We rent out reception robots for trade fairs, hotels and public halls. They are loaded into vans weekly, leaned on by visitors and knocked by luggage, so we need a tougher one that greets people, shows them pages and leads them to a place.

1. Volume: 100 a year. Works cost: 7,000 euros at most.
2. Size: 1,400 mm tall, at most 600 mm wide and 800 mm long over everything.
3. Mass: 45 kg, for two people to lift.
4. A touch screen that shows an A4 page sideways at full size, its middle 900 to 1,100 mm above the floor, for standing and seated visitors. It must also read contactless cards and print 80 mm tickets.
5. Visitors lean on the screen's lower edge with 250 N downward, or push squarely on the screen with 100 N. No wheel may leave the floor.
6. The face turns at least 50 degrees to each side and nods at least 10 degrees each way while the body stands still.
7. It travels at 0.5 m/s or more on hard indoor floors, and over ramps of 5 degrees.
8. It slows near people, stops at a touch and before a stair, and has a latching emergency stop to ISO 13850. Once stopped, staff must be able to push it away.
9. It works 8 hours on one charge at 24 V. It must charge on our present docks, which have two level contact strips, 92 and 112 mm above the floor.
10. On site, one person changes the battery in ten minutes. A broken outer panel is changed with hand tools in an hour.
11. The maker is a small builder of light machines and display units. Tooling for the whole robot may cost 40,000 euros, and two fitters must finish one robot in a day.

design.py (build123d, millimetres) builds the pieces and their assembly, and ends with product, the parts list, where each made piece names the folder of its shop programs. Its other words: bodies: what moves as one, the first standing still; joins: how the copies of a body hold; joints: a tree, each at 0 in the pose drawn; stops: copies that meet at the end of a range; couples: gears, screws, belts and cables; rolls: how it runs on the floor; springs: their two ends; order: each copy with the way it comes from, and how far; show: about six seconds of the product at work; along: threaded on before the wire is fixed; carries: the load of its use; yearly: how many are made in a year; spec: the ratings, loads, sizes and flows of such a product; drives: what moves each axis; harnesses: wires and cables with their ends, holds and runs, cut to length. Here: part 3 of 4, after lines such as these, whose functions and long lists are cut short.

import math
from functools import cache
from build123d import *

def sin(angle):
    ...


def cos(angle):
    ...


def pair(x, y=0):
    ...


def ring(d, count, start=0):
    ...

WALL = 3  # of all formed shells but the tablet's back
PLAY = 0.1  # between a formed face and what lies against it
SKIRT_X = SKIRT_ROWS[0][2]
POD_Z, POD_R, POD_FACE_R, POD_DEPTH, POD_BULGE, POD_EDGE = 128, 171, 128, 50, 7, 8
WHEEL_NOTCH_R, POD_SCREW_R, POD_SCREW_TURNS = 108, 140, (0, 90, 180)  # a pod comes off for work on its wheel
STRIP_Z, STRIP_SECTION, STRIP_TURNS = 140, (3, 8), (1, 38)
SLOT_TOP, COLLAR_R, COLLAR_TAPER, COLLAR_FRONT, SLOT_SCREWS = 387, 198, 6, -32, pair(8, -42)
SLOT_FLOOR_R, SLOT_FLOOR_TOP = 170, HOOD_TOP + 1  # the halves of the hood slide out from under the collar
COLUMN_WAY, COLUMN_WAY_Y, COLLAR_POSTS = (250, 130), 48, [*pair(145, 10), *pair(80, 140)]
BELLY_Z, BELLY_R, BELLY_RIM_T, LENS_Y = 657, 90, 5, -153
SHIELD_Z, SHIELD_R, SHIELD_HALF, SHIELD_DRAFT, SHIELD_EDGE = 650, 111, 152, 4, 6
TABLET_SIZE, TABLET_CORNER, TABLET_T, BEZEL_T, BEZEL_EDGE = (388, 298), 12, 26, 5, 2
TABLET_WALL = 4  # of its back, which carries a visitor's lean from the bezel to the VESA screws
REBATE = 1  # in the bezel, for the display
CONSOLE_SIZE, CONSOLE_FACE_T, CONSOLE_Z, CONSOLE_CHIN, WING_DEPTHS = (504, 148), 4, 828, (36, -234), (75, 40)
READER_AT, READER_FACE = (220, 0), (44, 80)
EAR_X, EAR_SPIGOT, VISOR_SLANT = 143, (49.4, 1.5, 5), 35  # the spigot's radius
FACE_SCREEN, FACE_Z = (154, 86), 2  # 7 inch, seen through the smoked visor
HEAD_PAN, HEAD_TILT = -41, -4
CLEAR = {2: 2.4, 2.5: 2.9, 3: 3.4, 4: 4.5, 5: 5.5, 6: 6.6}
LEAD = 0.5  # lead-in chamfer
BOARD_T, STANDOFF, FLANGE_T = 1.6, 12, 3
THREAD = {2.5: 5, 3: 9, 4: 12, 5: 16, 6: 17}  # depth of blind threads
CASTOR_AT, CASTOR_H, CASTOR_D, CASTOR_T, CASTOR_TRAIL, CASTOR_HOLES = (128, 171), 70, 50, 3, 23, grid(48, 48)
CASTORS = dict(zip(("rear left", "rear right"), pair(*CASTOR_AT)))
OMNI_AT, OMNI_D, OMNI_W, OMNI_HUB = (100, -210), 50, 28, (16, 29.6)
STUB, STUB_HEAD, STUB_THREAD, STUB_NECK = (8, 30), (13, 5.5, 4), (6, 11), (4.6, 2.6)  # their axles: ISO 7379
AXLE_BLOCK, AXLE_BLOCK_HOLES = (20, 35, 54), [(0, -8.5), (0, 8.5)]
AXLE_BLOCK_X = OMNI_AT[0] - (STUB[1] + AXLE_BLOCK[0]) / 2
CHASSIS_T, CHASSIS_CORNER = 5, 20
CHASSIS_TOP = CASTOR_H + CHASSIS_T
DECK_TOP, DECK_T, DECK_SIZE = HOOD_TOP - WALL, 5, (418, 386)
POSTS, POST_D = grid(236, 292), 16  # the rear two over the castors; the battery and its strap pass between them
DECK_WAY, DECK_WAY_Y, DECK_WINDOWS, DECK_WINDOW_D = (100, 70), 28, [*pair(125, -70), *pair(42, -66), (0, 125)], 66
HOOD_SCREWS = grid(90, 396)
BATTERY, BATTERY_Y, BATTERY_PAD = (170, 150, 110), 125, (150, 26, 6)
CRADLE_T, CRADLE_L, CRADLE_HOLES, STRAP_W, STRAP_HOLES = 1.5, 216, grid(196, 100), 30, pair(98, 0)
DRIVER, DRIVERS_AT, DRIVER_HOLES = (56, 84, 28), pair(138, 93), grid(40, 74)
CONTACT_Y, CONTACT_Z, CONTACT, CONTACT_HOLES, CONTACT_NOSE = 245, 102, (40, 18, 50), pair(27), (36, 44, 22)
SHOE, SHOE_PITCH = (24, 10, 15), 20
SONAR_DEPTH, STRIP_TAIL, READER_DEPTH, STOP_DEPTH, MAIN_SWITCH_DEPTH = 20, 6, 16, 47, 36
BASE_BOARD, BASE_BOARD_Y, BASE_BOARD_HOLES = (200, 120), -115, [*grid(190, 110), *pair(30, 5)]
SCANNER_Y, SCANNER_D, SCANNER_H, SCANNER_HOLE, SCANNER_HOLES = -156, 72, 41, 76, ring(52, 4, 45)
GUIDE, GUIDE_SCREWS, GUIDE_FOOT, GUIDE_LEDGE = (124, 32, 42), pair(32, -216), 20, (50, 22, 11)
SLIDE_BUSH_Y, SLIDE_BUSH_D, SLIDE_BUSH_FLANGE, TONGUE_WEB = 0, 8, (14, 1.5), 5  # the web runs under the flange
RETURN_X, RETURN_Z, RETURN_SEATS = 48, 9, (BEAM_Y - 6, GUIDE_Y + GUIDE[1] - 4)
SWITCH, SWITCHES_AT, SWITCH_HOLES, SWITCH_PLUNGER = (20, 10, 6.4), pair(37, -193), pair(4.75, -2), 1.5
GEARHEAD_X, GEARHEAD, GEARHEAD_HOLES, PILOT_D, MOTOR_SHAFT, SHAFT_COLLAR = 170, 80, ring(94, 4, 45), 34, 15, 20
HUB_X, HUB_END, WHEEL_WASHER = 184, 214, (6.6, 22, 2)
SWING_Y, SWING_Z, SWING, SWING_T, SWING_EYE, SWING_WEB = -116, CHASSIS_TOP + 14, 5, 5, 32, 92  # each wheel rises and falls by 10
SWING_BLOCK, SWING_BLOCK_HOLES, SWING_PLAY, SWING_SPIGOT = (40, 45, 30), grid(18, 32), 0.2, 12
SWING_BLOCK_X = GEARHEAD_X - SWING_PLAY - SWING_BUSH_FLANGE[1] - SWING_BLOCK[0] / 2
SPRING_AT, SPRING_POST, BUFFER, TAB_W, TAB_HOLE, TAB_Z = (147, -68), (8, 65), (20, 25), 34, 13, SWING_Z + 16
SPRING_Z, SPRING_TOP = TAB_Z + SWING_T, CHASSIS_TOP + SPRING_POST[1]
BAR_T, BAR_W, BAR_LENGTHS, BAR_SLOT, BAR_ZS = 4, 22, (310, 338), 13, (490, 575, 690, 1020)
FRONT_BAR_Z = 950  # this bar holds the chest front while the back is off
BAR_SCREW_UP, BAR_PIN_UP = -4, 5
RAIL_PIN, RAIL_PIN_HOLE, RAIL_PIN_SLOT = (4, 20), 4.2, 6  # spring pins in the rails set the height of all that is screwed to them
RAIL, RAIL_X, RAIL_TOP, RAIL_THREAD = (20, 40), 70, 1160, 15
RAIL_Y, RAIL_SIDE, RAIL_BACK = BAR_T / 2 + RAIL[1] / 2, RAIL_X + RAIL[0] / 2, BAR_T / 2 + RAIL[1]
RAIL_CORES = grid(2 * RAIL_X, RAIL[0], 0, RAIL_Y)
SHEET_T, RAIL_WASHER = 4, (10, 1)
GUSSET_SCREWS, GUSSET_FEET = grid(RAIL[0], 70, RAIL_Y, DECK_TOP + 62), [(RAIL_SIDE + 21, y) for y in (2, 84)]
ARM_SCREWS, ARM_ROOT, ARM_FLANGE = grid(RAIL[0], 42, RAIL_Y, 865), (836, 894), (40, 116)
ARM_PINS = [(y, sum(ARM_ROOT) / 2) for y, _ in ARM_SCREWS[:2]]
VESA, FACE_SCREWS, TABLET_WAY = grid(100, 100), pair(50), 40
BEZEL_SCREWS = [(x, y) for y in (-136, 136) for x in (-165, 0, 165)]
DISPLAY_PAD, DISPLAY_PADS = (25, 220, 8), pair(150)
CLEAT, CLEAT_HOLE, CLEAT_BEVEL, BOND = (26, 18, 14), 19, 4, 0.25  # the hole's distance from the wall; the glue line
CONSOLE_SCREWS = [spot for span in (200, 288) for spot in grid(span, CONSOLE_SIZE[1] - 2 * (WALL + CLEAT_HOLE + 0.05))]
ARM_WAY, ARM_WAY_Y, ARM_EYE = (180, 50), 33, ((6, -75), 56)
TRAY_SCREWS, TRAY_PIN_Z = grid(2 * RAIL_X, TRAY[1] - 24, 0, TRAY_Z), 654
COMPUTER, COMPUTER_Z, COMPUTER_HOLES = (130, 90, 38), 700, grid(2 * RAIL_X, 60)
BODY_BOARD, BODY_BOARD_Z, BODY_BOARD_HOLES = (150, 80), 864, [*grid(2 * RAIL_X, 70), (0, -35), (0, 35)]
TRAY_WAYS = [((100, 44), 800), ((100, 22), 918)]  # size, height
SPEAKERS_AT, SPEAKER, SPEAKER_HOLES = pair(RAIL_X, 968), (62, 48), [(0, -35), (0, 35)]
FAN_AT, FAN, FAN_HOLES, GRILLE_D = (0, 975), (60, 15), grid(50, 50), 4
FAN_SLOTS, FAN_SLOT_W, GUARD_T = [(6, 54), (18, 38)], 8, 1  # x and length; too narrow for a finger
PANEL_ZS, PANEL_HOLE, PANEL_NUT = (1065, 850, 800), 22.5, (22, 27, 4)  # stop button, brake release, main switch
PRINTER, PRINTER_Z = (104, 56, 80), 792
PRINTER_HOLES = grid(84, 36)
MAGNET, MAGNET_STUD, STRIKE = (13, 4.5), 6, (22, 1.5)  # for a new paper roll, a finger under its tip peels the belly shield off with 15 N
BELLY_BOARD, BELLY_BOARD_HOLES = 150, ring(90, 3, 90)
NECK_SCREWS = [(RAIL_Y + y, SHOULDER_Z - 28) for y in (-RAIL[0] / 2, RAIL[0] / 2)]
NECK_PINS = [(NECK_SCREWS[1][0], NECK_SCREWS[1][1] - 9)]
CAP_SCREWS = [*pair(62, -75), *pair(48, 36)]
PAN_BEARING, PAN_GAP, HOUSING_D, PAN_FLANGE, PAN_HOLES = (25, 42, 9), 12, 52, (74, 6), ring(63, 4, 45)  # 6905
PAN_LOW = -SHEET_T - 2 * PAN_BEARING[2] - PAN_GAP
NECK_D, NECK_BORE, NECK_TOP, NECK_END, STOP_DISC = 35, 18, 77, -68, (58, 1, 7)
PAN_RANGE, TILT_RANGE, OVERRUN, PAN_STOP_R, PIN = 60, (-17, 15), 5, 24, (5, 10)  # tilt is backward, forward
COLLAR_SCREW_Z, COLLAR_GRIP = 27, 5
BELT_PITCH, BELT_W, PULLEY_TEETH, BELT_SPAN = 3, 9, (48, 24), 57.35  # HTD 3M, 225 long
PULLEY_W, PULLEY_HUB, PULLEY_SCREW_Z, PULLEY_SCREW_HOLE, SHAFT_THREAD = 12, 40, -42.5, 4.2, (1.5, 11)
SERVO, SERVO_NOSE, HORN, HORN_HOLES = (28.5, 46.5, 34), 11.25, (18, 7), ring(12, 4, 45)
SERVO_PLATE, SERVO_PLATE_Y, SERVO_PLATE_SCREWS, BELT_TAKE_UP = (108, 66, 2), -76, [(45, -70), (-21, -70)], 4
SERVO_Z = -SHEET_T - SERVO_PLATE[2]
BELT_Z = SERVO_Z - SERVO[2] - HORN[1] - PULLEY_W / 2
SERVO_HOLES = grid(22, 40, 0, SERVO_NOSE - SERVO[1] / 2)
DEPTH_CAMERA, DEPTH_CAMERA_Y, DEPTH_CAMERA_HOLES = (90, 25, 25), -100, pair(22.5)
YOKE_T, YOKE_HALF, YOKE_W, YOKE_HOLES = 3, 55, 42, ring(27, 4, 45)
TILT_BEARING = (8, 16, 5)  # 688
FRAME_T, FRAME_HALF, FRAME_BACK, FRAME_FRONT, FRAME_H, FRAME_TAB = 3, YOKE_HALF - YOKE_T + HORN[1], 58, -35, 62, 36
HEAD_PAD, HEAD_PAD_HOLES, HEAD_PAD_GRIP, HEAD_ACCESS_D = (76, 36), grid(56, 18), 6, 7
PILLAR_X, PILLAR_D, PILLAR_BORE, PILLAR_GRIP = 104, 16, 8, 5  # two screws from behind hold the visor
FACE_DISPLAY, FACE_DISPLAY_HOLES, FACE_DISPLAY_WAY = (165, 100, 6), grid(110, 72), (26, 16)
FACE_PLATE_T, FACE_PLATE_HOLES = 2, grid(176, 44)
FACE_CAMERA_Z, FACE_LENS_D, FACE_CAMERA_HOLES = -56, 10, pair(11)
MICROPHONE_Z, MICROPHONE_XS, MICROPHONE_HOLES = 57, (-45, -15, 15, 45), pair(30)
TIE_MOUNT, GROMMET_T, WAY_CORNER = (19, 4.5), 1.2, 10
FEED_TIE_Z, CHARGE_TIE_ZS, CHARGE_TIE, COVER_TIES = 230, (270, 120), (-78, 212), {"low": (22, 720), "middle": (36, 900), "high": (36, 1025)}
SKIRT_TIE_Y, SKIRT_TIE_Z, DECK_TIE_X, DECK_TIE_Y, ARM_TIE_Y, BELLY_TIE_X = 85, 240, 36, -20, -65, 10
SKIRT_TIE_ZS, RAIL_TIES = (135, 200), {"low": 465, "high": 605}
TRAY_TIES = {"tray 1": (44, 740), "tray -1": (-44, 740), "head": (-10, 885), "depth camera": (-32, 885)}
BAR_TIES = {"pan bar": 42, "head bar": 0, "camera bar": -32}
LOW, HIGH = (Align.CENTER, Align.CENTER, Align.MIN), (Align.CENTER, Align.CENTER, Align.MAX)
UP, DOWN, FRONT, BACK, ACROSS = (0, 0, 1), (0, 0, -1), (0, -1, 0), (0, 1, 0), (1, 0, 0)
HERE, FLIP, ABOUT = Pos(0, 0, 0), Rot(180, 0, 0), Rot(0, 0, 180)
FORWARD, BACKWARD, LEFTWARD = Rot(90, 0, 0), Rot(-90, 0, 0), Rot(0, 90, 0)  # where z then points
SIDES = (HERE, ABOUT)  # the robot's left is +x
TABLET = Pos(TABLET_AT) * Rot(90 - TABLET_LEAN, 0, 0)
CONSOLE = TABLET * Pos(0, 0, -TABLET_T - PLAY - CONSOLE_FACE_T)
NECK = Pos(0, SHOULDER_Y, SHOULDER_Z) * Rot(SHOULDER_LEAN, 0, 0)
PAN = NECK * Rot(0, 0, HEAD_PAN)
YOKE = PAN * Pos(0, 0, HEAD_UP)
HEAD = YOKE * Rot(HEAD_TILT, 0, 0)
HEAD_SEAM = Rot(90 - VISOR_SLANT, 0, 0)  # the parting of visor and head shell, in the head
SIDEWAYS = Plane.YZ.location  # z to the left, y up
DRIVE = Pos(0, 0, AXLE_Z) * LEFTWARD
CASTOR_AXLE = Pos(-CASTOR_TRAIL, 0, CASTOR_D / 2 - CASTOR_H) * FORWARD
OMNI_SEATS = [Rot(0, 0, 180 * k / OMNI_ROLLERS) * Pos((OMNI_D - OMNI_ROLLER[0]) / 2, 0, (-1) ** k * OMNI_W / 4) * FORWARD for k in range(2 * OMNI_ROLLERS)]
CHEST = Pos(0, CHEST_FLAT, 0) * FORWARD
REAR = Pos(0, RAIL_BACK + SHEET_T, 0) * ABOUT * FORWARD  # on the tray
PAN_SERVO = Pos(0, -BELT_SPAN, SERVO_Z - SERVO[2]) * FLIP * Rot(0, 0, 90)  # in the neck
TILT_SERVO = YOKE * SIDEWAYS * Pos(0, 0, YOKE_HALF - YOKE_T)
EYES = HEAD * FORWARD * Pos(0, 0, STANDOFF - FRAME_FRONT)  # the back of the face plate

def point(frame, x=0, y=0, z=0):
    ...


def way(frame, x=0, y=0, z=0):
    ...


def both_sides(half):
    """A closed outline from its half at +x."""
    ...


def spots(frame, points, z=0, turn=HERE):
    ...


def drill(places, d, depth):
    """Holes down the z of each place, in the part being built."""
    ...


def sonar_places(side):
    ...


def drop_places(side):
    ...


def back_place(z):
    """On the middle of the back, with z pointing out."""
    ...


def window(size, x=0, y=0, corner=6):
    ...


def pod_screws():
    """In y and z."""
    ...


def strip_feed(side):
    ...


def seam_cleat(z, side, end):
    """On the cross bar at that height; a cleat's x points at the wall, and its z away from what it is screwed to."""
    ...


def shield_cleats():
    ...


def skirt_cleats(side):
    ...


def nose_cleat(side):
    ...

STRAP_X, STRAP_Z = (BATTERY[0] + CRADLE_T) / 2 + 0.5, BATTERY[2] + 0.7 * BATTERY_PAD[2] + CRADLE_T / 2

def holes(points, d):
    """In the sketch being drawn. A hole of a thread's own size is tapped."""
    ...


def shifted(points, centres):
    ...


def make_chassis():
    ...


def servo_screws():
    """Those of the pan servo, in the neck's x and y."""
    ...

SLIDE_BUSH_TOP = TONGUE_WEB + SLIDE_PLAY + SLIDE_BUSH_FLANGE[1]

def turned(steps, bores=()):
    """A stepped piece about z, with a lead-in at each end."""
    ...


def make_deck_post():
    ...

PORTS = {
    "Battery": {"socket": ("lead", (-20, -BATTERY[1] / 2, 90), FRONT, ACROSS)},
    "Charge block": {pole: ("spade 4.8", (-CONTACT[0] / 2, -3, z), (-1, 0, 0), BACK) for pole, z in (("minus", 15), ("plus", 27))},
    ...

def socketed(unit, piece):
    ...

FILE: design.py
def make_stop_mushroom():
    with BuildPart() as head:
        with Locations((0, 0, 20)):
            Cylinder(20, 14, align=LOW)
            fillet(head.edges().sort_by(Axis.Z)[-1], 8)
            Cylinder(10, 9, align=HIGH)
    return head.part


def make_main_switch():
    return turned([(21, -MAIN_SWITCH_DEPTH, -13), (22, -13, 0), (26, 0, 2), (17, 2, 3.5)])


def make_servo():
    width, length, height = SERVO
    with BuildPart() as case:
        extrude(window((width, length), 0, SERVO_NOSE - length / 2, 3), -height)
        drill([HERE], 8.1, 10)
        drill(spots(HERE, SERVO_HOLES) + spots(HERE, SERVO_HOLES, -height, FLIP), 2.5, THREAD[2.5])
    return socketed(case.part, "Servo")


def make_servo_horn():
    with BuildPart() as horn:
        add(turned([(8, -9.9, 0.2), (HORN[0], 0.2, HORN[1])]))
        drill(spots(HERE, HORN_HOLES, HORN[1]), 2.5, THREAD[2.5])
    return horn.part


def pulley_radius(teeth):
    return teeth * BELT_PITCH / math.tau - 0.38


def pulley(teeth):
    """Its toothed rim and flanges, about the belt's middle."""
    with BuildPart() as rim:
        with BuildSketch():
            Circle(pulley_radius(teeth))
            holes(ring(2 * pulley_radius(teeth) - 0.6, teeth), 1.9)
        extrude(amount=PULLEY_W / 2 - 1, both=True)
        with Locations((0, 0, (PULLEY_W - 1) / 2), (0, 0, (1 - PULLEY_W) / 2)):
            Cylinder(pulley_radius(teeth) + 2, 1)
    return rim.part


def make_shaft_pulley():
    with BuildPart() as wheel:
        with Locations((0, 0, BELT_Z)):
            add(pulley(PULLEY_TEETH[0]))
        add(turned([(PULLEY_HUB, BELT_Z, PAN_LOW - 4), (PAN_BEARING[0] + 5, PAN_LOW - 4, PAN_LOW)]))
        drill([HERE], PAN_BEARING[0] + 0.04, -NECK_END)
        drill([Pos(0, PULLEY_HUB / 2, PULLEY_SCREW_Z) * BACKWARD], 4, PULLEY_HUB / 2)
    return wheel.part


def make_servo_pulley():
    with BuildPart() as wheel:
        add(pulley(PULLEY_TEETH[1]))
        drill(spots(HERE, HORN_HOLES, PULLEY_W / 2), CLEAR[2.5], PULLEY_W)
    return wheel.part


def make_belt():
    # Its back only, without the teeth
    large, small = (pulley_radius(teeth) for teeth in PULLEY_TEETH)
    slant = math.degrees(math.asin((large - small) / BELT_SPAN))
    with BuildPart() as belt:
        with BuildSketch():
            for back, mode in ((1.2, Mode.ADD), (0, Mode.SUBTRACT)):
                a, b = ((r * cos(slant), y - r * sin(slant)) for r, y in ((large + back, 0), (small + back, -BELT_SPAN)))
                with BuildLine():
                    ThreePointArc(a, (0, large + back), (-a[0], a[1]))
                    ThreePointArc(b, (0, -BELT_SPAN - small - back), (-b[0], b[1]))
                    mirror(Line(a, b), Plane.YZ)
                make_face(mode=mode)
        extrude(amount=BELT_W / 2, both=True)
    return belt.part


# ---- Where each copy stands, what it moves with, and the order in which it is fitted
PLACES, COPIES, MOUNTS, JOINS, ORDER = {}, {}, {}, [], []
BODIES = {"frame": []}


def place(piece, places, body="frame"):
    """Notes copies of a piece, and gives their names."""
    names = []
    for where in [places] if isinstance(places, Location) else places:
        COPIES.setdefault(piece, []).append(where)
        names.append(f"{piece}-{len(COPIES[piece])}")
        PLACES[names[-1]] = where
    BODIES.setdefault(body, []).extend(names)
    return names


def join(names, hosts, how):
    JOINS.extend([name, host, how] for name in names for host in hosts)
    return names


def put(names, source, travel=60):
    return [{"put": names, "from": list(source), "travel": travel}]


def fit(names, travel=30, sign=1):
    """Steps that bring each copy in along its own z."""
    steps = {}
    for name in names:
        steps.setdefault(tuple(round(v, 5) + 0.0 for v in way(PLACES[name], z=sign)), []).append(name)
    return [step for source, batch in steps.items() for step in put(batch, source, travel)]


def screws(size, places, body="frame", kind="Cap"):
    return fit(place(f"{kind} screw {size}", places, body), float(size.split("x")[1]) + 2)


def group(name, steps, source, travel=100):
    return [{"group": name, "steps": steps}, *put([f"@{name}"], source, travel)]


def bearing(name, where, fixed, turning):
    return place(f"{name} outer ring", where, fixed) + place(f"{name} inner ring", where, turning)


def heat_set(face, host, body="frame"):
    return join(place("Insert", face * FLIP, body), host, "press")  # knurled, and melted in with a hot tip


def insert_cleats(places, host, piece="Insert cleat"):
    """Cleats get their inserts, and are bonded into a shell."""
    steps = []
    for where in places:
        block = join(place(piece, where), host, "glue")
        steps += group(block[0].lower(), fit(block) + fit(heat_set(where, block), 10), way(where, -1, 0, -1).normalized(), 30)
    return steps


def tie_mounts(host, places, body="frame"):
    """Stuck to the host; a bundle runs along the y of each named place."""
    names = join(place("Tie mount", places.values(), body), [host], "glue")
    MOUNTS.update(zip(places, names))
    return fit(names, 8)


def mounted_board(piece, frame, mounts, body="frame"):
    steps = fit(place("Standoff", spots(frame, mounts, -STANDOFF), body), 8) + fit(place(piece, frame, body))
    return steps + screws("M3x6", spots(frame, mounts, BOARD_T), body)


def castor(corner):
    at = Pos(*CASTORS[corner], CASTOR_H) * Rot(0, 0, -90)
    steps = put(place("Castor top", at) + place("Castor fork", at, f"{corner} fork") + place("Castor wheel", at * CASTOR_AXLE, f"{corner} roller"), DOWN)
    return steps + screws("M6x8", spots(at, CASTOR_HOLES, -CASTOR_T, FLIP), kind="Button")

def omni_wheel(hand, side, turn):
    seat, at = UNDERSIDE * Pos(side * AXLE_BLOCK_X, OMNI_AT[1]) * turn, Pos(side * OMNI_AT[0], OMNI_AT[1], OMNI_D / 2) * turn * LEFTWARD
    wheel = place("Omni hub", at, f"{hand} omni wheel")
    for k, pin in enumerate(OMNI_SEATS, 1):
        wheel += place("Omni roller", at * pin, f"{hand} omni roller {k}")
    bench = fit(place("Axle block", seat)) + put(wheel, way(at, z=1))
    bench += fit(place("Shoulder screw", at * Pos(0, 0, -STUB[1] / 2)), STUB[1] + STUB_THREAD[1] + 2)
    return group(f"{hand} omni wheel", bench, DOWN) + screws("M6x16", spots(seat, AXLE_BLOCK_HOLES, CHASSIS_T))


def wheel_drive(hand, side, turn):
    arm, wheel = f"{hand} arm", f"{hand} wheel"
    at, pivot, seat = turn * DRIVE, Pos(0, SWING_Y, SWING_Z) * turn * LEFTWARD, FLOOR * Pos(side * SWING_BLOCK_X, SWING_Y)
    post_at = Pos(side * SPRING_AT[0], SPRING_AT[1])
    post, block = place("Spring post", post_at * FLOOR), place("Swing block", seat)
    bushes = place("Swing bush", [pivot * Pos(0, 0, SWING_BLOCK_X) * end * Pos(0, 0, SWING_BLOCK[0] / 2) for end in (HERE, FLIP)])
    bench = fit(block) + fit(join(bushes, block, "press")) + fit(place("Swing pin", pivot, arm), 60, -1)
    bench += put(place(f"{hand.capitalize()} swing arm", HERE, arm), way(at, z=1)) + end_screw(pivot * Pos(0, 0, GEARHEAD_X + SWING_T), arm)
    shaft = place("Gear motor shaft", at, wheel)
    motor = fit(place("Gear motor", at, arm) + shaft) + put(join(place("Wheel key", at, wheel), shaft, "press"), way(at, y=1))
    bench += group(f"{hand} motor", motor, way(at, z=-1)) + screws("M6x16", spots(at, GEARHEAD_HOLES, GEARHEAD_X + SWING_T), arm)
    bench += fit(place("Wheel hub", at, wheel) + place("Tyre", at, wheel), 50) + end_screw(at * Pos(0, 0, HUB_END), wheel)
    steps = fit(post) + screws("M4x12", post_at * UNDERSIDE * FLIP) + fit(join(place("Buffer", post_at * FLOOR), post, "press"), 70)
    steps += group(f"{hand} drive", bench, UP, 120) + screws("M5x16", spots(seat, SWING_BLOCK_HOLES, -CHASSIS_T, FLIP))
    steps += fit(join(place("Buffer", post_at * Pos(0, 0, SPRING_TOP - BUFFER[1])), post, "press"))
    steps += fit(place("Wheel spring", post_at * Pos(0, 0, SPRING_Z)), 50) + fit(place("Spring seat", post_at * Pos(0, 0, SPRING_TOP)))
    return steps + screws("M4x12", post_at * Pos(0, 0, SPRING_TOP + SHEET_T))


def end_screw(face, body):
    return fit(place("Wheel washer", face, body)) + screws("M6x12", face * Pos(0, 0, WHEEL_WASHER[2]), body)


def rail_pins(frame, points):
    """The frame lies on a face of the rails."""
    pins = [name for where in spots(frame, points, SHEET_T) for name in join(place("Rail pin", where), [f"Rail-{1 + (where.position.X < 0)}"], "press")]
    return fit(pins, RAIL_PIN[1] + 2)


def rail_screws(frame, points, thickness):
    """Screws into slot nuts; the frame lies on a face of the rails."""
    SLOT_NUTS.extend(place("Slot nut", spots(frame, points)))
    return fit(place("Rail screw", spots(frame, points, thickness + RAIL_WASHER[1])), 12)


def wheel_pod(name, turn):
    at = turn * SIDEWAYS * Pos(0, POD_Z, SKIRT_X + PLAY)
    pod = place("Wheel pod", at)
    dark_ring = join(place("Pod ring", at * Pos(0, 0, POD_DEPTH)), pod, "glue")
    steps = fit(pod) + fit(dark_ring) + fit(join(place("Pod disc", at * Pos(0, 0, POD_DEPTH + WALL)), dark_ring, "glue"))
    for angle in POD_SCREW_TURNS:
        post = join(place("Pod pillar", at * Rot(0, 0, angle)), pod, "glue")
        steps += fit(post, 30, -1) + fit(heat_set(at * Rot(0, 0, angle) * Pos(POD_SCREW_R, 0, -PLAY), post), 10)
    return group(name, steps, way(at, z=1)) + fit(place("Thumb screw", spots(turn * SIDEWAYS, pod_screws(), SKIRT_X - WALL, FLIP)), 12)


def skirt_side(piece, side, turn):
    skirt = place(piece, HERE)
    steps = put(skirt, UP) + wheel_pod(f"{piece.lower()} pod", turn) + insert_cleats(skirt_cleats(side), skirt, "Skirt cleat")
    steps += put(join(place("Nose cleat", nose_cleat(side)), skirt, "glue"), BACK, 30)
    flank = Pos(side * (SKIRT_X - WALL), 0, SKIRT_TIE_Z) * Rot(0, -90 * side, 0)
    steps += tie_mounts(skirt[0], {f"skirt {side} {end}": flank * Pos(0, end * SKIRT_TIE_Y) for end in (-1, 0, 1)})
    steps += fit(join(place("Ultrasonic sensor", sonar_places(side)) + place("Drop sensor", drop_places(side)), skirt, "glue"), 20, -1)  # with silicone, which peels
    strip = place("Light strip", Pos(0, 0, STRIP_Z + STRIP_SECTION[1] / 2) * Rot(0, 90 - 90 * side, 0))
    steps += put(join(strip, skirt, "glue"), way(strip_feed(side), z=1), 20)
    steps = group(piece.lower(), steps, (side, 0, 0), 240) + screws("M4x12", [where * Pos(0, 0, -CHASSIS_T) * FLIP for where in skirt_cleats(side)])
    return steps + screws("M4x20", nose_cleat(side) * Pos(0, 0, CLEAT[2]))


FLOOR, UNDERSIDE, DECK = Pos(0, 0, CHASSIS_TOP), Pos(0, 0, CHASSIS_TOP - CHASSIS_T), Pos(0, 0, DECK_TOP)
RAIL_FRONT, RAIL_REAR = Pos(0, BAR_T / 2, 0) * FORWARD, REAR * Pos(0, 0, -SHEET_T)
SHIELD = CHEST * Pos(0, SHIELD_Z)
SLOT_NUTS = []


def on_flanks(fitting, points, *more):
    """The same screws or pins in the outer face of each rail."""
    left, right = (side * SIDEWAYS * Pos(0, 0, RAIL_SIDE) for side in SIDES)
    return fitting(left, points, *more) + fitting(right, [(-y, z) for y, z in points], *more)


def flank_screws(points):
    return on_flanks(rail_screws, points, SHEET_T)


def chassis_steps():
    steps = put(place("Chassis", UNDERSIDE), UP) + fit(place("Deck post", spots(FLOOR, POSTS)))
    steps += screws("M6x16", spots(UNDERSIDE, POSTS, 0, FLIP), kind="Countersunk")
    steps += wheel_drive("left", 1, HERE) + wheel_drive("right", -1, ABOUT) + omni_wheel("left", 1, HERE) + omni_wheel("right", -1, ABOUT)
    return group("chassis", steps + [step for corner in CASTORS for step in castor(corner)], UP)


def bumper_steps():
    bumper, guide = place("Bumper", HERE, "bumper"), place("Bumper guide", FLOOR)
    steps = group("bumper", put(bumper, UP) + put(join(place("Bumper slide", FLOOR, "bumper"), bumper, "glue"), BACK), UP)
    steps += fit(place("Slide bush", FLOOR * Pos(0, SLIDE_BUSH_Y))) + screws("M4x12", FLOOR * Pos(0, SLIDE_BUSH_Y, SLIDE_BUSH_TOP), kind="Button")
    steps += fit(place("Bumper spring", spots(FLOOR * BACKWARD, pair(RETURN_X, -RETURN_Z), RETURN_SEATS[0])), 10)
    steps += group("bumper guide", fit(guide) + fit([name for side in (1, -1) for name in heat_set(nose_cleat(side) * FLIP, guide)], 10), UP)
    steps += screws("M4x25", spots(FLOOR, GUIDE_SCREWS, GUIDE_FOOT))
    return steps + fit(place("Bumper switch", spots(FLOOR, SWITCHES_AT))) + screws("M2x12", spots(FLOOR, shifted(SWITCH_HOLES, SWITCHES_AT), SWITCH[2]))


def supply_steps():
    """To change the battery: rear hood off, two thumb screws out, strap off, and lift the pack by its handle over the sill of the hatch."""
    bay, contact = FLOOR * Pos(0, BATTERY_Y, CRADLE_T), FLOOR * Pos(0, CONTACT_Y)
    shoes = [Pos(0, CONTACT_Y + CONTACT_NOSE[2], CONTACT_Z + k * SHOE_PITCH / 2) * BACKWARD for k in (1, -1)]
    steps = put(place("Charge block", contact) + place("Charge shoe", shoes), UP) + screws("M4x8", spots(contact, CONTACT_HOLES, FLANGE_T))
    steps += fit(place("Battery cradle", FLOOR * Pos(0, BATTERY_Y) * Rot(0, 0, 90))) + screws("M4x6", spots(bay, CRADLE_HOLES)) + fit(place("Battery", bay))
    strap = place("Battery strap", bay)
    cushion = join(place("Battery pad", bay * Pos(0, 0, STRAP_Z - CRADLE_T / 2) * FLIP), strap, "glue")
    steps += group("battery strap", fit(strap) + fit(cushion), UP, 120) + fit(place("Thumb screw", spots(bay, STRAP_HOLES, CRADLE_T)), 12)
    steps += fit(place("Motor driver", spots(FLOOR, DRIVERS_AT))) + screws("M4x8", spots(FLOOR, shifted(DRIVER_HOLES, DRIVERS_AT), FLANGE_T))
    steps += tie_mounts("Chassis-1", {"charge": FLOOR * Pos(CHARGE_TIE) * Rot(0, 0, 90)})
    return steps + mounted_board("Base board", FLOOR * Pos(0, BASE_BOARD_Y, STANDOFF), BASE_BOARD_HOLES)


def deck_steps():
    scanner = DECK * Pos(0, SCANNER_Y)
    steps = fit(place("Deck", DECK * Pos(0, 0, -DECK_T))) + fit(place("Rail", spots(DECK, pair(RAIL_X, RAIL_Y))) + place("Laser scanner", scanner))
    steps += screws("M5x16", spots(DECK, RAIL_CORES, -DECK_T, FLIP)) + screws("M3x12", spots(scanner, SCANNER_HOLES, -DECK_T, FLIP))
    steps += fit(place("Deck grommet", DECK * Pos(0, DECK_WAY_Y, -DECK_T)), 20, -1)
    steps += tie_mounts("Deck-1", {f"deck {side}": DECK * Pos(side * DECK_TIE_X, DECK_TIE_Y, -DECK_T) * FLIP for side in (1, -1)})
    return group("deck", steps, UP) + screws("M6x16", spots(DECK, POSTS), kind="Countersunk")


def close_round(halves, travel=240):
    """The left half, then the right one, each from its own side."""
    return put(halves[:1], ACROSS, travel) + put(halves[1:], (-1, 0, 0), travel)


def base_cover_steps():
    steps = put(place("Left gusset", HERE), (1, 0, 0)) + put(place("Right gusset", HERE), (-1, 0, 0))
    steps += flank_screws(GUSSET_SCREWS) + fit(place("Rail screw", spots(DECK, both_sides(GUSSET_FEET), SHEET_T + RAIL_WASHER[1])), 12)
    seat, over = Pos(0, 0, SLOT_FLOOR_TOP + PLAY), Rot(0, 180, 0)  # the flat halves are alike, and the right ones lie turned over
    floor = place("Slot floor", [DECK, Pos(0, 0, SLOT_FLOOR_TOP) * over])
    collar = place("Left slot collar", seat) + place("Right slot collar", seat)
    ceiling = place("Slot ceiling", [Pos(0, 0, SLOT_TOP + PLAY), Pos(0, 0, SLOT_TOP + PLAY + WALL) * over])
    steps += close_round(floor) + screws("M4x8", spots(HERE, SLOT_SCREWS, SLOT_FLOOR_TOP), kind="Button")
    steps += fit(place("Collar post", spots(HERE, COLLAR_POSTS, SLOT_FLOOR_TOP)), 12)
    steps += close_round(collar) + close_round(ceiling)
    return steps + screws("M4x12", spots(HERE, COLLAR_POSTS, SLOT_TOP + PLAY + WALL), kind="Button")


def column_steps():
    bars = place("Waist bar", spots(RAIL_FRONT, [(0, z) for z in BAR_ZS[:-1]])) + place("Chest bar", spots(RAIL_FRONT, [(0, BAR_ZS[-1]), (0, FRONT_BAR_Z)]))
    crossings = [spot for z in (*BAR_ZS, FRONT_BAR_Z) for spot in pair(RAIL_X, z)]
    steps = rail_pins(RAIL_FRONT, shifted(crossings, [(0, BAR_PIN_UP)])) + rail_pins(RAIL_REAR, pair(RAIL_X, TRAY_PIN_Z)) + on_flanks(rail_pins, ARM_PINS)
    steps += put(bars, FRONT) + rail_screws(RAIL_FRONT, shifted(crossings, [(0, BAR_SCREW_UP)]), BAR_T)
    steps += put(place("Left tablet arm", CONSOLE), (1, 0, 0)) + put(place("Right tablet arm", CONSOLE), (-1, 0, 0)) + flank_screws(ARM_SCREWS)
    steps += fit(place("Tray", RAIL_REAR)) + rail_screws(RAIL_REAR, TRAY_SCREWS, SHEET_T)
    for piece, (_, z) in zip(("Large tray grommet", "Small tray grommet"), TRAY_WAYS):
        steps += fit(place(piece, RAIL_REAR * Pos(0, z)))
    for hand, side in (("left", 1), ("right", -1)):
        steps += tie_mounts(f"{hand.capitalize()} tablet arm-1", {f"{hand} arm": Pos(side * RAIL_SIDE, ARM_TIE_Y, sum(ARM_ROOT) / 2) * Rot(0, -90 * side, 0)})
    steps += tie_mounts("Tray-1", {name: Pos(x, RAIL_BACK, z) * FORWARD for name, (x, z) in TRAY_TIES.items()})
    steps += tie_mounts("Chest bar-1", {name: Pos(x, BAR_T / 2, BAR_ZS[-1]) * BACKWARD for name, x in BAR_TIES.items()})
    steps += tie_mounts("Waist bar-3", {"belly bar": Pos(BELLY_TIE_X, -BAR_T / 2, BAR_ZS[2]) * FORWARD})
    steps += fit(place("Computer", REAR * Pos(0, COMPUTER_Z)) + place("Loudspeaker", spots(REAR, SPEAKERS_AT)) + place("Fan", REAR * Pos(FAN_AT)))
    steps += screws("M3x6", spots(REAR, shifted(COMPUTER_HOLES, [(0, COMPUTER_Z)]) + shifted(SPEAKER_HOLES, SPEAKERS_AT), FLANGE_T))
    steps += fit(place("Fan guard", REAR * Pos(*FAN_AT, FAN[1]))) + screws("M3x20", spots(REAR, shifted(FAN_HOLES, [FAN_AT]), FAN[1] + GUARD_T))
    return steps + mounted_board("Body board", REAR * Pos(0, BODY_BOARD_Z, STANDOFF), BODY_BOARD_HOLES)


def neck_steps():
    housing, shaft = place("Pan housing", NECK), place("Pan shaft", PAN, "neck")
    lower, upper = (bearing("Pan bearing", NECK * Pos(0, 0, z), "frame", "neck") for z in (PAN_LOW, -SHEET_T - PAN_BEARING[2]))
    join([lower[0], upper[0]], housing, "press")  # a push fit in H7, shut in by shoulder and neck plate
    join([lower[1], upper[1]], shaft, "press")  # a push fit, which the shaft nut clamps
    between = NECK * Pos(0, 0, PAN_LOW + PAN_BEARING[2])
    steps = fit(housing) + fit(lower, 40) + fit(place("Pan outer spacer", between)) + fit(place("Pan inner spacer", between, "neck")) + fit(upper)
    steps += fit(place("Neck plate", NECK)) + screws("M4x10", spots(NECK, PAN_HOLES, -SHEET_T - PAN_FLANGE[1], FLIP)) + fit(shaft, 80)
    steps += fit(join(place("Stop pin", PAN * Pos(0, -PAN_STOP_R, LEAD - SHEET_T), "neck"), shaft, "press"))
    steps += fit(place("Shaft pulley", PAN, "neck"), 40, -1) + fit(place("Shaft nut", PAN * Pos(0, 0, BELT_Z - PULLEY_W / 2) * FLIP, "neck"))
    steps += fit(place("Set screw", PAN * Pos(0, PULLEY_HUB / 2 - LEAD, PULLEY_SCREW_Z) * BACKWARD, "neck"), 12)
    servo, camera = NECK * PAN_SERVO, NECK * Pos(0, DEPTH_CAMERA_Y, SERVO_Z)
    slide = fit(place("Servo plate", NECK * Pos(0, 0, SERVO_Z)))
    slide += fit(place("Servo", servo) + place("Servo horn", servo, "pan pinion")) + screws("M2.5x6", spots(NECK, servo_screws(), -SHEET_T))
    slide += fit(place("Servo pulley", servo * Pos(0, 0, HORN[1] + PULLEY_W / 2), "pan pinion"))
    slide += screws("M2.5x16", spots(servo, HORN_HOLES, HORN[1] + PULLEY_W), "pan pinion")
    slide += fit(place("Depth camera", camera * FLIP)) + screws("M3x6", spots(camera, DEPTH_CAMERA_HOLES, SERVO_PLATE[2]))
    steps += group("servo plate", slide, way(NECK, z=-1)) + screws("M4x6", spots(NECK, SERVO_PLATE_SCREWS, SERVO_Z, FLIP))
    steps += [{"put": place("Belt", NECK * Pos(0, 0, BELT_Z)), "in_place": "wound"}]  # endless, and slipped over the pulleys while the plate is loose
    return group("neck", steps, UP) + on_flanks(rail_pins, NECK_PINS) + flank_screws(NECK_SCREWS)


def chest_steps():
    chest, printer, lamp = place("Chest front", HERE), CHEST * Pos(0, PRINTER_Z), CHEST * Pos(0, BELLY_Z)
    cleats = [seam_cleat(z, side, -1) for z in (FRONT_BAR_Z, *BAR_ZS[2:]) for side in (1, -1)]
    steps = put(chest, UP) + insert_cleats(cleats, chest)
    steps += fit(place("Ticket printer", printer)) + screws("M3x10", spots(printer, PRINTER_HOLES, -WALL, FLIP))
    steps += mounted_board("Belly board", lamp * Pos(0, 0, STANDOFF), BELLY_BOARD_HOLES) + fit(place("Nut M3", spots(lamp, BELLY_BOARD_HOLES, -WALL, FLIP)))
    steps = group("chest front", steps, FRONT, 360) + screws("M4x10", [seat * Pos(0, 0, -BAR_T) * FLIP for seat in cleats[:2]])
    bib = join(place("Bib", CHEST), chest, "glue")
    steps += fit(bib, 20) + fit(join(place("Camera pane", CHEST), bib, "glue"))
    cap = place("Shoulder cap", NECK)
    steps += group("shoulder cap", fit(cap) + insert_cleats(spots(NECK, CAP_SCREWS, 0, Rot(0, 0, 90)), cap), way(NECK, z=1))
    for where in spots(NECK, CAP_SCREWS, -SHEET_T, FLIP):
        steps.append({"put": place("Cap screw M4x10", where), "path": [way(where, z=80), (-where.position.X, 250, 0)]})
    return steps + fit(place("Neck collar", PAN, "neck"), 80) + screws("M3x12", PAN * Pos(0, NECK_D / 2 + COLLAR_GRIP, COLLAR_SCREW_Z) * BACKWARD, "neck")


def shield_steps():
    shield, seats = place("Belly shield", SHIELD), shield_cleats()
    rim = join(place("Belly rim", SHIELD), shield, "glue")
    lens = join(place("Belly lens", Pos(0, LENS_Y, BELLY_Z) * FORWARD), rim, "glue")
    strikes = join(place("Magnet strike", [seat * Pos(0, 0, -MAGNET[1] - STRIKE[1]) for seat in seats]), ["Chest front-1"], "glue")
    steps = fit(shield) + insert_cleats(seats, shield) + fit(rim, 80) + fit(lens, 80)
    for seat, strike in zip(seats, strikes):
        steps += fit(join(place("Pot magnet", seat * FLIP), [strike], "magnet"), 10)
    return fit(strikes) + group("shield", steps, FRONT, 120)


def tablet_steps():
    face = place("Console face", CONSOLE)
    readers = join(place("Card reader", spots(CONSOLE, pair(*READER_AT))), face, "glue")
    steps = group("console face", fit(face) + fit(readers, 20, -1), way(TABLET, z=1))
    steps += screws("M4x10", spots(CONSOLE, FACE_SCREWS, CONSOLE_FACE_T), kind="Button")
    for side, piece in ((1, "Left console"), (-1, "Right console")):
        half, points = place(piece, CONSOLE), [(x, y) for x, y in CONSOLE_SCREWS if x * side > 0]
        cleats = [CONSOLE * Plane((x, y), (0, y), DOWN).location for x, y in points]
        steps += group(piece.lower(), fit(half) + insert_cleats(cleats, half), (side, 0, 0), 260)
        steps += screws("M4x10", spots(CONSOLE, points, CONSOLE_FACE_T), kind="Button")
    back, inside = place("Tablet back", TABLET * Pos(0, 0, -BEZEL_T) * FLIP), TABLET * Pos(0, 0, TABLET_WALL - TABLET_T)
    steps += fit(back, 30, -1) + screws("M4x12", spots(inside, VESA), kind="Button")
    steps += fit(join(place("Display pad", spots(inside, DISPLAY_PADS)), back, "glue"))
    rim = TABLET * Pos(0, 0, -BEZEL_T)
    bezel, glass = place("Tablet bezel", rim), rim * Pos(0, 0, REBATE)
    front = fit(bezel) + fit(join(place("Touch display", glass), bezel, "glue") + place("Screen", glass), 30, -1)  # with display tape
    front += fit(place("Bezel spacer", spots(rim, BEZEL_SCREWS, 0, FLIP)), 8)
    return steps + group("tablet front", front, way(TABLET, z=1)) + screws("M3x10", spots(TABLET, BEZEL_SCREWS, -TABLET_T - PLAY, FLIP), kind="Button")


def head_steps():
    back, frame = place("Head shell", HEAD * HEAD_SEAM, "head"), HEAD * BACKWARD
    seams = [HEAD * HEAD_SEAM * side for side in SIDES]
    lining = join(place("Head pad", frame, "head") + place("Shell pillar", [seam * FLIP for seam in seams], "head"), back, "glue")
    steps = group("head shell", fit(back) + fit(lining, 30, -1), way(PAN, z=1), 50)
    yoke, idle = place("Yoke", YOKE, "neck"), YOKE * ABOUT * SIDEWAYS
    rings = bearing("Tilt bearing", idle * Pos(0, 0, YOKE_HALF - TILT_BEARING[2]), "neck", "head")
    join(rings[:1], yoke, "glue")  # retaining compound
    tilt = fit(yoke) + fit(rings) + fit(join(place("Tilt pivot", idle, "head"), rings[1:], "press"))  # a push fit that floats along the axis
    horn = TILT_SERVO * Rot(0, 0, HEAD_TILT)
    tilt += fit(place("Servo", TILT_SERVO, "neck") + place("Servo horn", horn, "head"), 12, -1) + screws("M2.5x6", spots(TILT_SERVO, SERVO_HOLES, YOKE_T), "neck")
    tilt += tie_mounts("Servo-2", {"tilt servo": TILT_SERVO * Pos(0, SERVO_NOSE - SERVO[1] / 2, -SERVO[2]) * FLIP}, "neck")
    tilt += fit(place("Head frame", frame, "head"), 80) + screws("M2.5x6", spots(horn, HORN_HOLES, HORN[1] + FRAME_T), "head")
    tilt += screws("M4x10", idle * Pos(0, 0, FRAME_HALF + FRAME_T), "head")
    steps += group("tilt unit", tilt, way(HEAD, 0, -cos(VISOR_SLANT), sin(VISOR_SLANT)), 150)
    steps += screws("M3x8", spots(PAN, YOKE_HOLES, NECK_TOP + YOKE_T), "neck") + screws("M3x10", spots(frame, HEAD_PAD_HOLES, FRAME_BACK + FRAME_T + HEAD_PAD_GRIP), "head")
    steps += fit(join(place("Neck bush", PAN * Pos(0, 0, NECK_TOP + YOKE_T), "neck"), yoke, "press"), 120)
    steps += fit(place("Standoff", spots(EYES, FACE_PLATE_HOLES, -STANDOFF), "head"), 8)
    panel = EYES * Pos(0, FACE_Z, FACE_PLATE_T)
    face = fit(place("Face plate", EYES, "head")) + fit(place("Face display", panel, "head") + place("Face screen", panel * Pos(0, 0, FACE_DISPLAY[2]), "head"))
    face += screws("M3x6", spots(panel, FACE_DISPLAY_HOLES, -FACE_PLATE_T, FLIP), "head")
    for piece, z, mounts in (("Face camera", FACE_CAMERA_Z, FACE_CAMERA_HOLES), ("Microphone array", MICROPHONE_Z, MICROPHONE_HOLES)):
        face += fit(place(piece, EYES * Pos(0, z, FACE_PLATE_T), "head")) + screws("M2x6", spots(EYES * Pos(0, z), mounts, 0, FLIP), "head")
    steps += group("face", face, way(EYES, z=1)) + screws("M3x6", spots(EYES, FACE_PLATE_HOLES, FACE_PLATE_T), "head")
    visor = place("Visor", HEAD * HEAD_SEAM, "head")
    opening = way(HEAD * HEAD_SEAM, z=1)
    steps += put(join(place("Ear", [HEAD * side for side in SIDES], "head"), back, "glue"), opening)
    mask = fit(visor)
    for seam in seams:
        post = join(place("Visor pillar", seam, "head"), visor, "glue")
        mask += fit(post, 30, -1) + fit(heat_set(seam * Pos(PILLAR_X, 0), post, "head"), 10)
    return steps + group("visor", mask, opening) + screws("M4x12", spots(seams[0], pair(PILLAR_X), -PILLAR_GRIP, FLIP), "head")


def closing_steps():
    front = place("Waist front", HERE)
    steps = group("waist front", put(front, UP) + insert_cleats([seam_cleat(z, side, -1) for z in BAR_ZS[:2] for side in (1, -1)], front), FRONT, 260)
    for piece, where, heights in (("Waist back", ABOUT, BAR_ZS[:2]), ("Chest back", HERE, BAR_ZS[2:])):
        half, cleats = place(piece, where), [seam_cleat(z, side, 1) for z in heights for side in (1, -1)]
        bench = put(half, UP) + put(join(place("Screw cleat", cleats), half, "glue"), FRONT)
        if piece == "Chest back":
            stop, release, main = panels = [back_place(z) for z in PANEL_ZS]
            bench += fit(place("Stop button", stop) + place("Stop mushroom", stop), 60) + fit(place("Release button", release) + place("Main switch", main), 50)
            bench += fit(place("Panel nut", [panel * Pos(0, 0, -WALL - 0.2) * FLIP for panel in panels]), 50)
            bench += tie_mounts(half[0], {f"cover {name}": back_place(z) * Pos(x, 0, -WALL - PLAY) * FLIP for name, (x, z) in COVER_TIES.items()})
        steps += group(piece.lower(), bench, BACK, 200) + screws("M4x25", [seat * Pos(0, 0, CLEAT[2]) for seat in cleats])
    for end in SIDES:
        steps += put(place("Hood half", end), way(end, y=-1), 280)
        steps.append({"put": place("Button screw M4x8", spots(end * DECK, HOOD_SCREWS[:2], WALL)), "path": [(0, 0, 30), way(end, y=-250)]})
    return steps


ORDER += chassis_steps() + bumper_steps() + supply_steps() + skirt_side("Left skirt", 1, HERE) + skirt_side("Right skirt", -1, ABOUT) + deck_steps()
UPPER_STEPS = base_cover_steps() + column_steps() + neck_steps() + chest_steps() + tablet_steps() + head_steps() + closing_steps() + shield_steps()
ORDER += put(SLOT_NUTS, UP, RAIL_TOP - DECK_TOP) + UPPER_STEPS


# ---- Wiring
SENSOR_BUS, READER_BUS = "+5V GND SENSE_A SENSE_B", "+5V GND DESK_A DESK_B"
PAN_BUS, TILT_BUS = "GND PAN_12V NECK_A NECK_B", "GND TILT_12V NECK_A NECK_B"
DRIVER_FEED, BRAKE_FEED = "_24V GND WHEEL_A WHEEL_B STOP_1 STOP_2", "BRAKE_P BRAKE_N"
TRUNK = "BODY_24V BODY_24V SERVO_24V KEY GND STOP_1 ON RELEASE GND LINK_A LINK_B STOP_2"
# Each socket's series, then the net on each of its pins.
SOCKETS = {
    "Base board": {"J1": "XT60 GND BATT", "J2": "XT30 GND DOCK", "J3": f"Mini-Fit LEFT{DRIVER_FEED}", "J4": f"Mini-Fit RIGHT{DRIVER_FEED}",
                   "J5": f"XH {SENSOR_BUS} BUMP_L GND +12V STRIP", "J6": f"XH {SENSOR_BUS} BUMP_R GND +12V STRIP", "J7": f"Micro-Fit {TRUNK}",
                   "J8": f"XH {BRAKE_FEED}", "J9": f"XH {BRAKE_FEED}"},
    "Body board": {"J1": f"Micro-Fit {TRUNK}", "J2": "XH PC_24V GND LINK_A LINK_B DESK_A DESK_B LINE_L LINE_R GND", "J3": "XH +12V GND DESK_A DESK_B +12V BELLY",
                   "J4": f"PH {READER_BUS}", "J5": "XH KEY ON KEY RELEASE LOOP_1 STOP_1 LOOP_2 STOP_2", "J6": "XH LEFT_P LEFT_N", "J7": "XH RIGHT_P RIGHT_N",
                   "J8": "PH +12V FAN", "J9": f"XH {PAN_BUS}", "J10": f"XH {TILT_BUS}"},
    "Belly board": {"J1": "PH +12V BELLY"},
}
# Energy: the robot parks with a tenth of its 756 Wh left, which allows 85 W for 8 hours. Its units take 52 W, converters and idle drives 8 W,
#   and driving, with the brakes lifted, 45 W for a third of the time: 75 W.
# Rails:
#   24 V, 11 A (18 A for seconds): battery, 15 A fuse, main relay K1, which the main switch closes. The dock charges it at 29.4 V and 6 A.
#   DRIVE_24V: through the stop relays K2 and K3 in series. From it LEFT_24V and RIGHT_24V, 3.8 A each behind 7.5 A fuses,
#     SERVO_24V, 1 A (2.6 A with the head held) behind 3 A, and the brakes, 0.4 A behind 1 A.
#   BODY_24V, 3 A behind 5 A: the converters of both boards, each with a fuse at its output, and PC_24V, 2 A behind 3 A.
#   Base board: 12 V 0.25 A for the floor lights, 5 V 0.3 A for sensors and logic.
#   Body board: PAN_12V and TILT_12V, 0.75 A each (2.3 A stalled) behind 3 A; 12 V 1.7 A for printer, fan and belly;
#     5 V 1 A for readers, amplifier and logic.
# Stop: each of the button's two contacts feeds the coil of one stop relay and one torque-off input of both drivers. The base controller
#   reads both loops and the voltage behind each relay, and doesn't restart if a contact has stuck.
# Release: while it is held, the release button lifts both brakes from the battery, ahead of all relays. With a dead battery, each brake has a lever.
# Buses, all RS-485: WHEEL (the two drivers alone), SENSE (low sensors), NECK (servos), LINK (computer and both controllers), DESK (printer and readers).
# Users:
#   Each gear motor, with its Hall sensors and encoder: its motor driver, by the motor cable; the drivers hang on base J3 and J4. Brakes: J8, J9.
#   Ultrasonic and drop sensors, bumper switch and light strip of each side: base J5, J6. Trunk: base J7 to body J1.
#   Computer: body J2. Printer and belly board: J3. Card readers: J4. Main switch, release and stop buttons: J5. Loudspeakers: J6, J7. Fan: J8.
#   Pan servo with its encoder: J9. Tilt servo: J10, through the pan shaft.
#   Scanner, touch display, depth camera, face display, face camera and microphones: the computer, each by its USB cable.
SUPPLIES, COLOURS = ("5V", "12V", "24V", "BATT", "DOCK"), ("brown", "white", "yellow", "blue", "green", "grey")
BUNDLE, THICK_BUNDLE = 3, 4.5  # from a tie's seat to the middle of what it holds


def header(board_name, ref):
    return {"board": f"{board_name} board-1", "ref": ref, "keyed": f"label {ref}"}


def port(copy, name="socket"):
    by, at, out, row = PORTS[copy.rpartition("-")[0]][name]
    frame = PLACES[copy]
    return {"on": copy, "by": by, "at": point(frame, *at), "out": way(frame, *out), "row": way(frame, *row)}


def tie(copy, at, along=UP):
    return {"tie": copy, "at": at, "along": along}


def on_mount(name, off=BUNDLE):
    frame = PLACES[MOUNTS[name]]
    return tie(MOUNTS[name], point(frame, z=TIE_MOUNT[1] + off), way(frame, y=1))


def on_post(k, toward, z):
    return tie(f"Deck post-{k}", Vector(*POSTS[k - 1], z) + Vector(toward) * (POST_D / 2 + BUNDLE))


def link(source, user, nets, size, amps, first=1):
    """A wire to each pin of the user, from the source's pins that begin at first."""
    wires = []
    for k, net in enumerate(nets.split()):
        colour = "black" if net == "GND" else "red" if net.endswith(SUPPLIES) else COLOURS[k % len(COLOURS)]
        wires.append([net, f"{source}.{first + k}", f"{user}.{k + 1}", f"{size} {colour}", 0.05 if net.endswith(("_A", "_B", "_1", "_2")) else amps])
    return wires

def usb(user, d=4, source="computer", kind="USB cable"):
    return {"kind": kind, "d": d, "from": source, "to": user, "amps": 2 if user == "display" else 0.5}


def covered(cover, *via):
    return {"via": list(via), "cover": cover}


def harness(name, after, ends, runs, wires=(), holds=None, cables=()):
    return {"name": name, "after": after, "ends": ends, "holds": holds or {}, "runs": runs, "wires": list(wires), "cables": list(cables)}


def side_harnesses(hand, side, k):
    """For the left (side 1, k 1) or the right (side -1, k 2) of the base."""
    def at(x, y, z):
        return (side * x, y, z)

    driver, front_post, rear_post, (x, y) = f"Motor driver-{k}", f"Deck post-{k}", f"Deck post-{k + 2}", POSTS[2]
    beside, skirt = POST_D / 2 + BUNDLE, f"@{hand.lower()} skirt"
    chain = ("board", "nose", "front drop", "corner", "tail", "rear drop")
    feedback = zip("+5V GND HALL_U HALL_V HALL_W ENC_A ENC_B".split(), "red black yellow green blue white brown".split())
    return [
        harness(f"{hand} driver feed", "Base board-1", {"board": header("Base", f"J{2 + k}"), "driver": {**port(driver), "keyed": f"label {hand}"}},
                [covered("twisted", "board", 135, "post", 380, at(140, -70, 275), at(150, 30, 255), at(146, 72, 190), "driver")],
                link("board", "driver", hand.upper() + DRIVER_FEED, "AWG18 silicone", 3.8), {"post": tie(front_post, at(x - beside - 1, -y, FEED_TIE_Z))}),
        harness(f"{hand} motor cable", "Base board-1", {"driver": port(driver, "motor"), "motor": port(f"Gear motor-{k}")},
                [covered("braid", "driver", 240, at(134, 105, 180), at(118, 50, 222), "motor")],
                link("driver", "motor", "PHASE_U PHASE_V PHASE_W", "AWG20 silicone", 3.8),
                cables=[{"kind": "7x0.14 screened robot cable", "d": 4.8, "from": "driver", "to": "motor",
                         "cores": [[net, str(n), str(n), colour, 0.05] for n, (net, colour) in enumerate(feedback, 4)]}]),
        harness(f"{hand} brake lead", "Base board-1", {"board": header("Base", f"J{7 + k}"), "brake": port(f"Gear motor-{k}", "brake")},
                [covered("twisted", "board", 190, at(60, -70, 175), at(75, -20, 182), "brake")], link("board", "brake", BRAKE_FEED, "AWG24 silicone", 0.2)),
        harness(f"{hand} skirt", skirt,
                {"board": header("Base", f"J{4 + k}"), "bumper": port(f"Bumper switch-{k}"), "strip": port(f"Light strip-{k}"),
                 **{name: port(f"Ultrasonic sensor-{3 * k + n}") for n, name in enumerate(("nose", "corner", "tail"), -2)},
                 "front drop": port(f"Drop sensor-{2 * k - 1}"), "rear drop": port(f"Drop sensor-{2 * k}")},
                [covered("sleeve", "board", 65, "front post"),
                 covered("twisted", "front post", 165, at(80, -170, 160), at(35, -190, 130), "bumper"), covered("twisted", "front post", 170, at(70, -185, 170), "strip"),
                 covered("twisted", "front post", 130, at(80, -180, 160), "nose"), covered("twisted", "front post", 115, at(100, -172, 160), "front drop"),
                 covered("twisted", "front post", 140, at(105, -168, 172), at(138, -165, 160), "corner"),
                 covered("twisted", "front post", 85, "post top", 120, "ahead", 86, "over wheel", 86, "astern", 140, at(150, 145, 242), "rear post", 155, "tail"),
                 covered("twisted", "rear post", 120, "rear drop")],
                [wire for source, user in zip(chain, chain[1:]) for wire in link(source, user, SENSOR_BUS, "AWG28", 0.1)]
                + link("board", "bumper", f"BUMP_{hand[0]} GND", "AWG26", 0.01, 5) + link("board", "strip", "+12V STRIP", "AWG26", 0.13, 7),
                {"front post": tie(front_post, at(x - beside, -y, SKIRT_TIE_ZS[0])), "post top": tie(front_post, at(x, beside - y, SKIRT_TIE_ZS[1])),
                 **{name: on_mount(f"skirt {side} {end}") for end, name in enumerate(("ahead", "over wheel", "astern"), -1)},
                 "rear post": tie(rear_post, at(x, y + beside, SKIRT_TIE_ZS[1]))}),
    ]


def riser_ties(side, k, off):
    """Power climbs the left rail, and the scanner's data the right."""
    rail = {name: tie(f"Rail-{k}", (side * (RAIL_X - RAIL[0] / 2 - off), RAIL_Y, z)) for name, z in RAIL_TIES.items()}
    return {"deck": on_mount(f"deck {side}", off), **rail, "tray": on_mount(f"tray {side}", off)}


HARNESSES = [
    *side_harnesses("Left", 1, 1),
    *side_harnesses("Right", -1, 2),
    harness("Battery lead", "Base board-1", {"battery": port("Battery-1"), "board": header("Base", "J1")},
            [covered("sleeve", "battery", 175, (-34, -34, 166), "board")], link("battery", "board", "GND BATT", "AWG14 silicone", 11)),
    harness("Charge lead", "Base board-1", {"board": header("Base", "J2"), **{pole: port("Charge block-1", pole) for pole in ("plus", "minus")}},
            [covered("sleeve", "board", 200, (-85, -75, 190), "front post", 335, (-112, 0, 305), "rear post", 155, "post foot", 120, "chassis"),
             ["chassis", 65, "plus"], ["chassis", 65, "minus"]],
            link("board", "minus", "GND", "AWG18 silicone", 6) + link("board", "plus", "DOCK", "AWG18 silicone", 6, 2),
            {"front post": on_post(2, BACK, CHARGE_TIE_ZS[0]), "rear post": on_post(4, (-1, 0, 0), CHARGE_TIE_ZS[0]), "post foot": on_post(4, (-1, 0, 0), CHARGE_TIE_ZS[1]),
             "chassis": on_mount("charge")}),
    harness("Trunk", "Body board-1", {"base": header("Base", "J7"), "body": header("Body", "J1")},
            [covered("braid", "base", 260, (58, -66, 230), "deck", 170, (38, 18, 348), "low", 145, "high", 145, "tray", 160, (41, 48, 796), (48, 95, 805), "body")],
            link("base", "body", TRUNK, "AWG22", 1.5), riser_ties(1, 1, THICK_BUNDLE)),
    harness("Scanner cable", "Body board-1", {"scanner": port("Laser scanner-1"), "computer": port("Computer-1", "usb 0")},
            [["scanner", 175, (-12, -125, 292), "deck", 170, (-38, 18, 348), "low", 145, "high", 145, "tray", 180, (-43, 46, 798), "computer"]],
            holds=riser_ties(-1, 2, BUNDLE), cables=[usb("scanner")]),
    harness("Computer lead", "Body board-1", {"board": header("Body", "J2"), "computer": port("Computer-1")},
            [covered("twisted", "board", 100, (27, 86, 812), "computer")], link("board", "computer", SOCKETS["Body board"]["J2"][3:], "AWG22", 2)),
    *(harness(f"{hand} loudspeaker lead", "Body board-1", {"board": header("Body", f"J{5 + k}"), "speaker": port(f"Loudspeaker-{3 - k}")},
              [covered("twisted", "board", 50, "speaker")], link("board", "speaker", f"{hand.upper()}_P {hand.upper()}_N", "AWG24", 0.5))
      for k, hand in enumerate(("Left", "Right"), 1)),
    harness("Fan lead", "Body board-1", {"board": header("Body", "J8"), "fan": port("Fan-1")},
            [covered("twisted", "board", 65, (-28, 76, 915), "fan")], link("board", "fan", "+12V FAN", "AWG26", 0.09)),
    harness("Pan servo lead", "@neck", {"board": header("Body", "J9"), "servo": port("Servo-1")},
            [covered("twisted", "board", 180, (40, 80, 910), (38, 43, 919), (40, 18, 950), "bar", 160, (54, -48, 1115), "servo")],
            link("board", "servo", PAN_BUS, "AWG22", 0.75), {"bar": on_mount("pan bar")}),
    harness("Depth camera cable", "@neck", {"camera": port("Depth camera-1"), "computer": port("Computer-1", "usb 1")},
            [["computer", 147, (-37, 52, 800), (-33, 28, 828), "tray", 145, "bar", 160, (-32, -40, 1075), "camera"]],
            holds={"tray": on_mount("depth camera"), "bar": on_mount("camera bar")}, cables=[usb("camera")]),
    harness("Chest", "@chest front", {"board": header("Body", "J3"), "printer": port("Ticket printer-1"), "belly": header("Belly", "J1")},
            [covered("sleeve", "board", 105, (-12, 82, 820), (5, 50, 812), "fork"), covered("twisted", "fork", 140, "printer"),
             covered("twisted", "fork", 135, (10, -18, 770), "bar", 150, (5, -50, 650), "belly")],
            link("board", "printer", "+12V GND DESK_A DESK_B", "AWG22", 1.5) + link("board", "belly", "+12V BELLY", "AWG26", 0.11, 5),
            {"fork": {"at": (8, 10, 808), "along": BACK}, "bar": on_mount("belly bar")}),
    harness("Card readers", "@console face", {"board": header("Body", "J4"), "left": port("Card reader-1"), "right": port("Card reader-2")},
            [covered("twisted", "board", 195, (-41, 78, 821), (-43, 43, 815), (-52, -5, 850), "arm", 160, (-60, -140, 868), "fork"),
             *(covered("twisted", "fork", length, point(CONSOLE, side * RAIL_SIDE, *ARM_EYE[0]), end) for side, length, end in ((1, 295, "left"), (-1, 230, "right")))],
            link("board", "right", READER_BUS, "AWG28", 0.2) + link("right", "left", READER_BUS, "AWG28", 0.1),
            {"arm": on_mount("right arm"), "fork": {"at": point(CONSOLE, -35, 10, -115), "along": way(CONSOLE, z=1)}}),
    harness("Display cable", "Tablet back-1", {"display": port("Touch display-1"), "computer": port("Computer-1", "usb 5")},
            [["computer", 190, (20, 46, 798), (45, -5, 840), "arm", 320, (50, -140, 866), point(CONSOLE, 5, 0, -80), "display"]],
            holds={"arm": on_mount("left arm")}, cables=[usb("display")]),
    harness("Head", "Neck bush-1",
            {"board": header("Body", "J10"), "servo": port("Servo-2"), "face": port("Face display-1"), "camera": port("Face camera-1"),
             "microphones": port("Microphone array-1"), **{name: port("Computer-1", f"usb {k}") for k, name in enumerate(("picture", "video", "audio"), 2)}},
            [["picture", 146, (-28, 52, 800), (-22, 28, 828), "tray"], ["video", 143, (-16, 52, 800), (-14, 28, 828), "tray"],
             ["audio", 143, (-5, 52, 800), (-6, 28, 828), "tray"], covered("braid", "tray", 145, "bar"),
             covered("braid", "board", 185, (15, 82, 910), (10, 43, 919), (4, 14, 955), "bar"),
             covered("braid", "bar", 300, point(NECK, z=NECK_END), point(NECK, z=NECK_TOP), "yoke"),
             covered("twisted", "yoke", 75, point(YOKE, 22, 0, -50), "servo"), ["yoke", 105, point(YOKE, 10, -10, 20), "face"],
             ["yoke", 135, point(YOKE, -4, -4, 24), point(YOKE, -24, -22, 12), point(YOKE, -14, -38, -20), "camera"],
             ["yoke", 115, point(YOKE, 6, -4, 40), "microphones"]],
            link("board", "servo", TILT_BUS, "AWG24 silicone", 0.75),
            {"tray": on_mount("head"), "bar": on_mount("head bar", THICK_BUNDLE), "yoke": on_mount("tilt servo", THICK_BUNDLE)},
            [usb(user, 2.8, source, "USB robot cable") for user, source in (("face", "picture"), ("camera", "video"), ("microphones", "audio"))]),
    # Wired to the chest back on the bench. Its one plug is pulled with the cover 300 away, and the cover is then free.
    harness("Switches", MOUNTS["cover high"],
            {"board": {**header("Body", "J5"), "after": "@chest back"}, "main": port("Main switch-1"), "release": port("Release button-1"), "stop": port("Stop button-1")},
            [covered("sleeve", "board", 430, (-85, 95, 815), (-120, 70, 735), (-95, 85, 645), (-40, 120, 655), "low"),
             covered("twisted", "low", 120, (-24, 105, 785), "main"), covered("twisted", "low", 170, (-28, 108, 835), "release"),
             covered("twisted", "low", 186, "middle", 130, "high", 135, (-30, 70, 1060), "stop")],
            link("board", "main", "KEY ON", "AWG24", 0.02) + link("board", "release", "KEY RELEASE", "AWG24", 0.4, 3)
            + link("board", "stop", "LOOP_1 STOP_1 LOOP_2 STOP_2", "AWG24", 0.05, 5), {name: on_mount(f"cover {name}") for name in COVER_TIES}),
]


def copies(piece, shape):
    return [where * shape for where in COPIES[piece]]


if __name__ == "__main__":
    assembly = Compound(children=[
        *copies("Chassis", make_chassis()),  # Chassis
        *copies("Deck post", make_deck_post()),  # Deck post
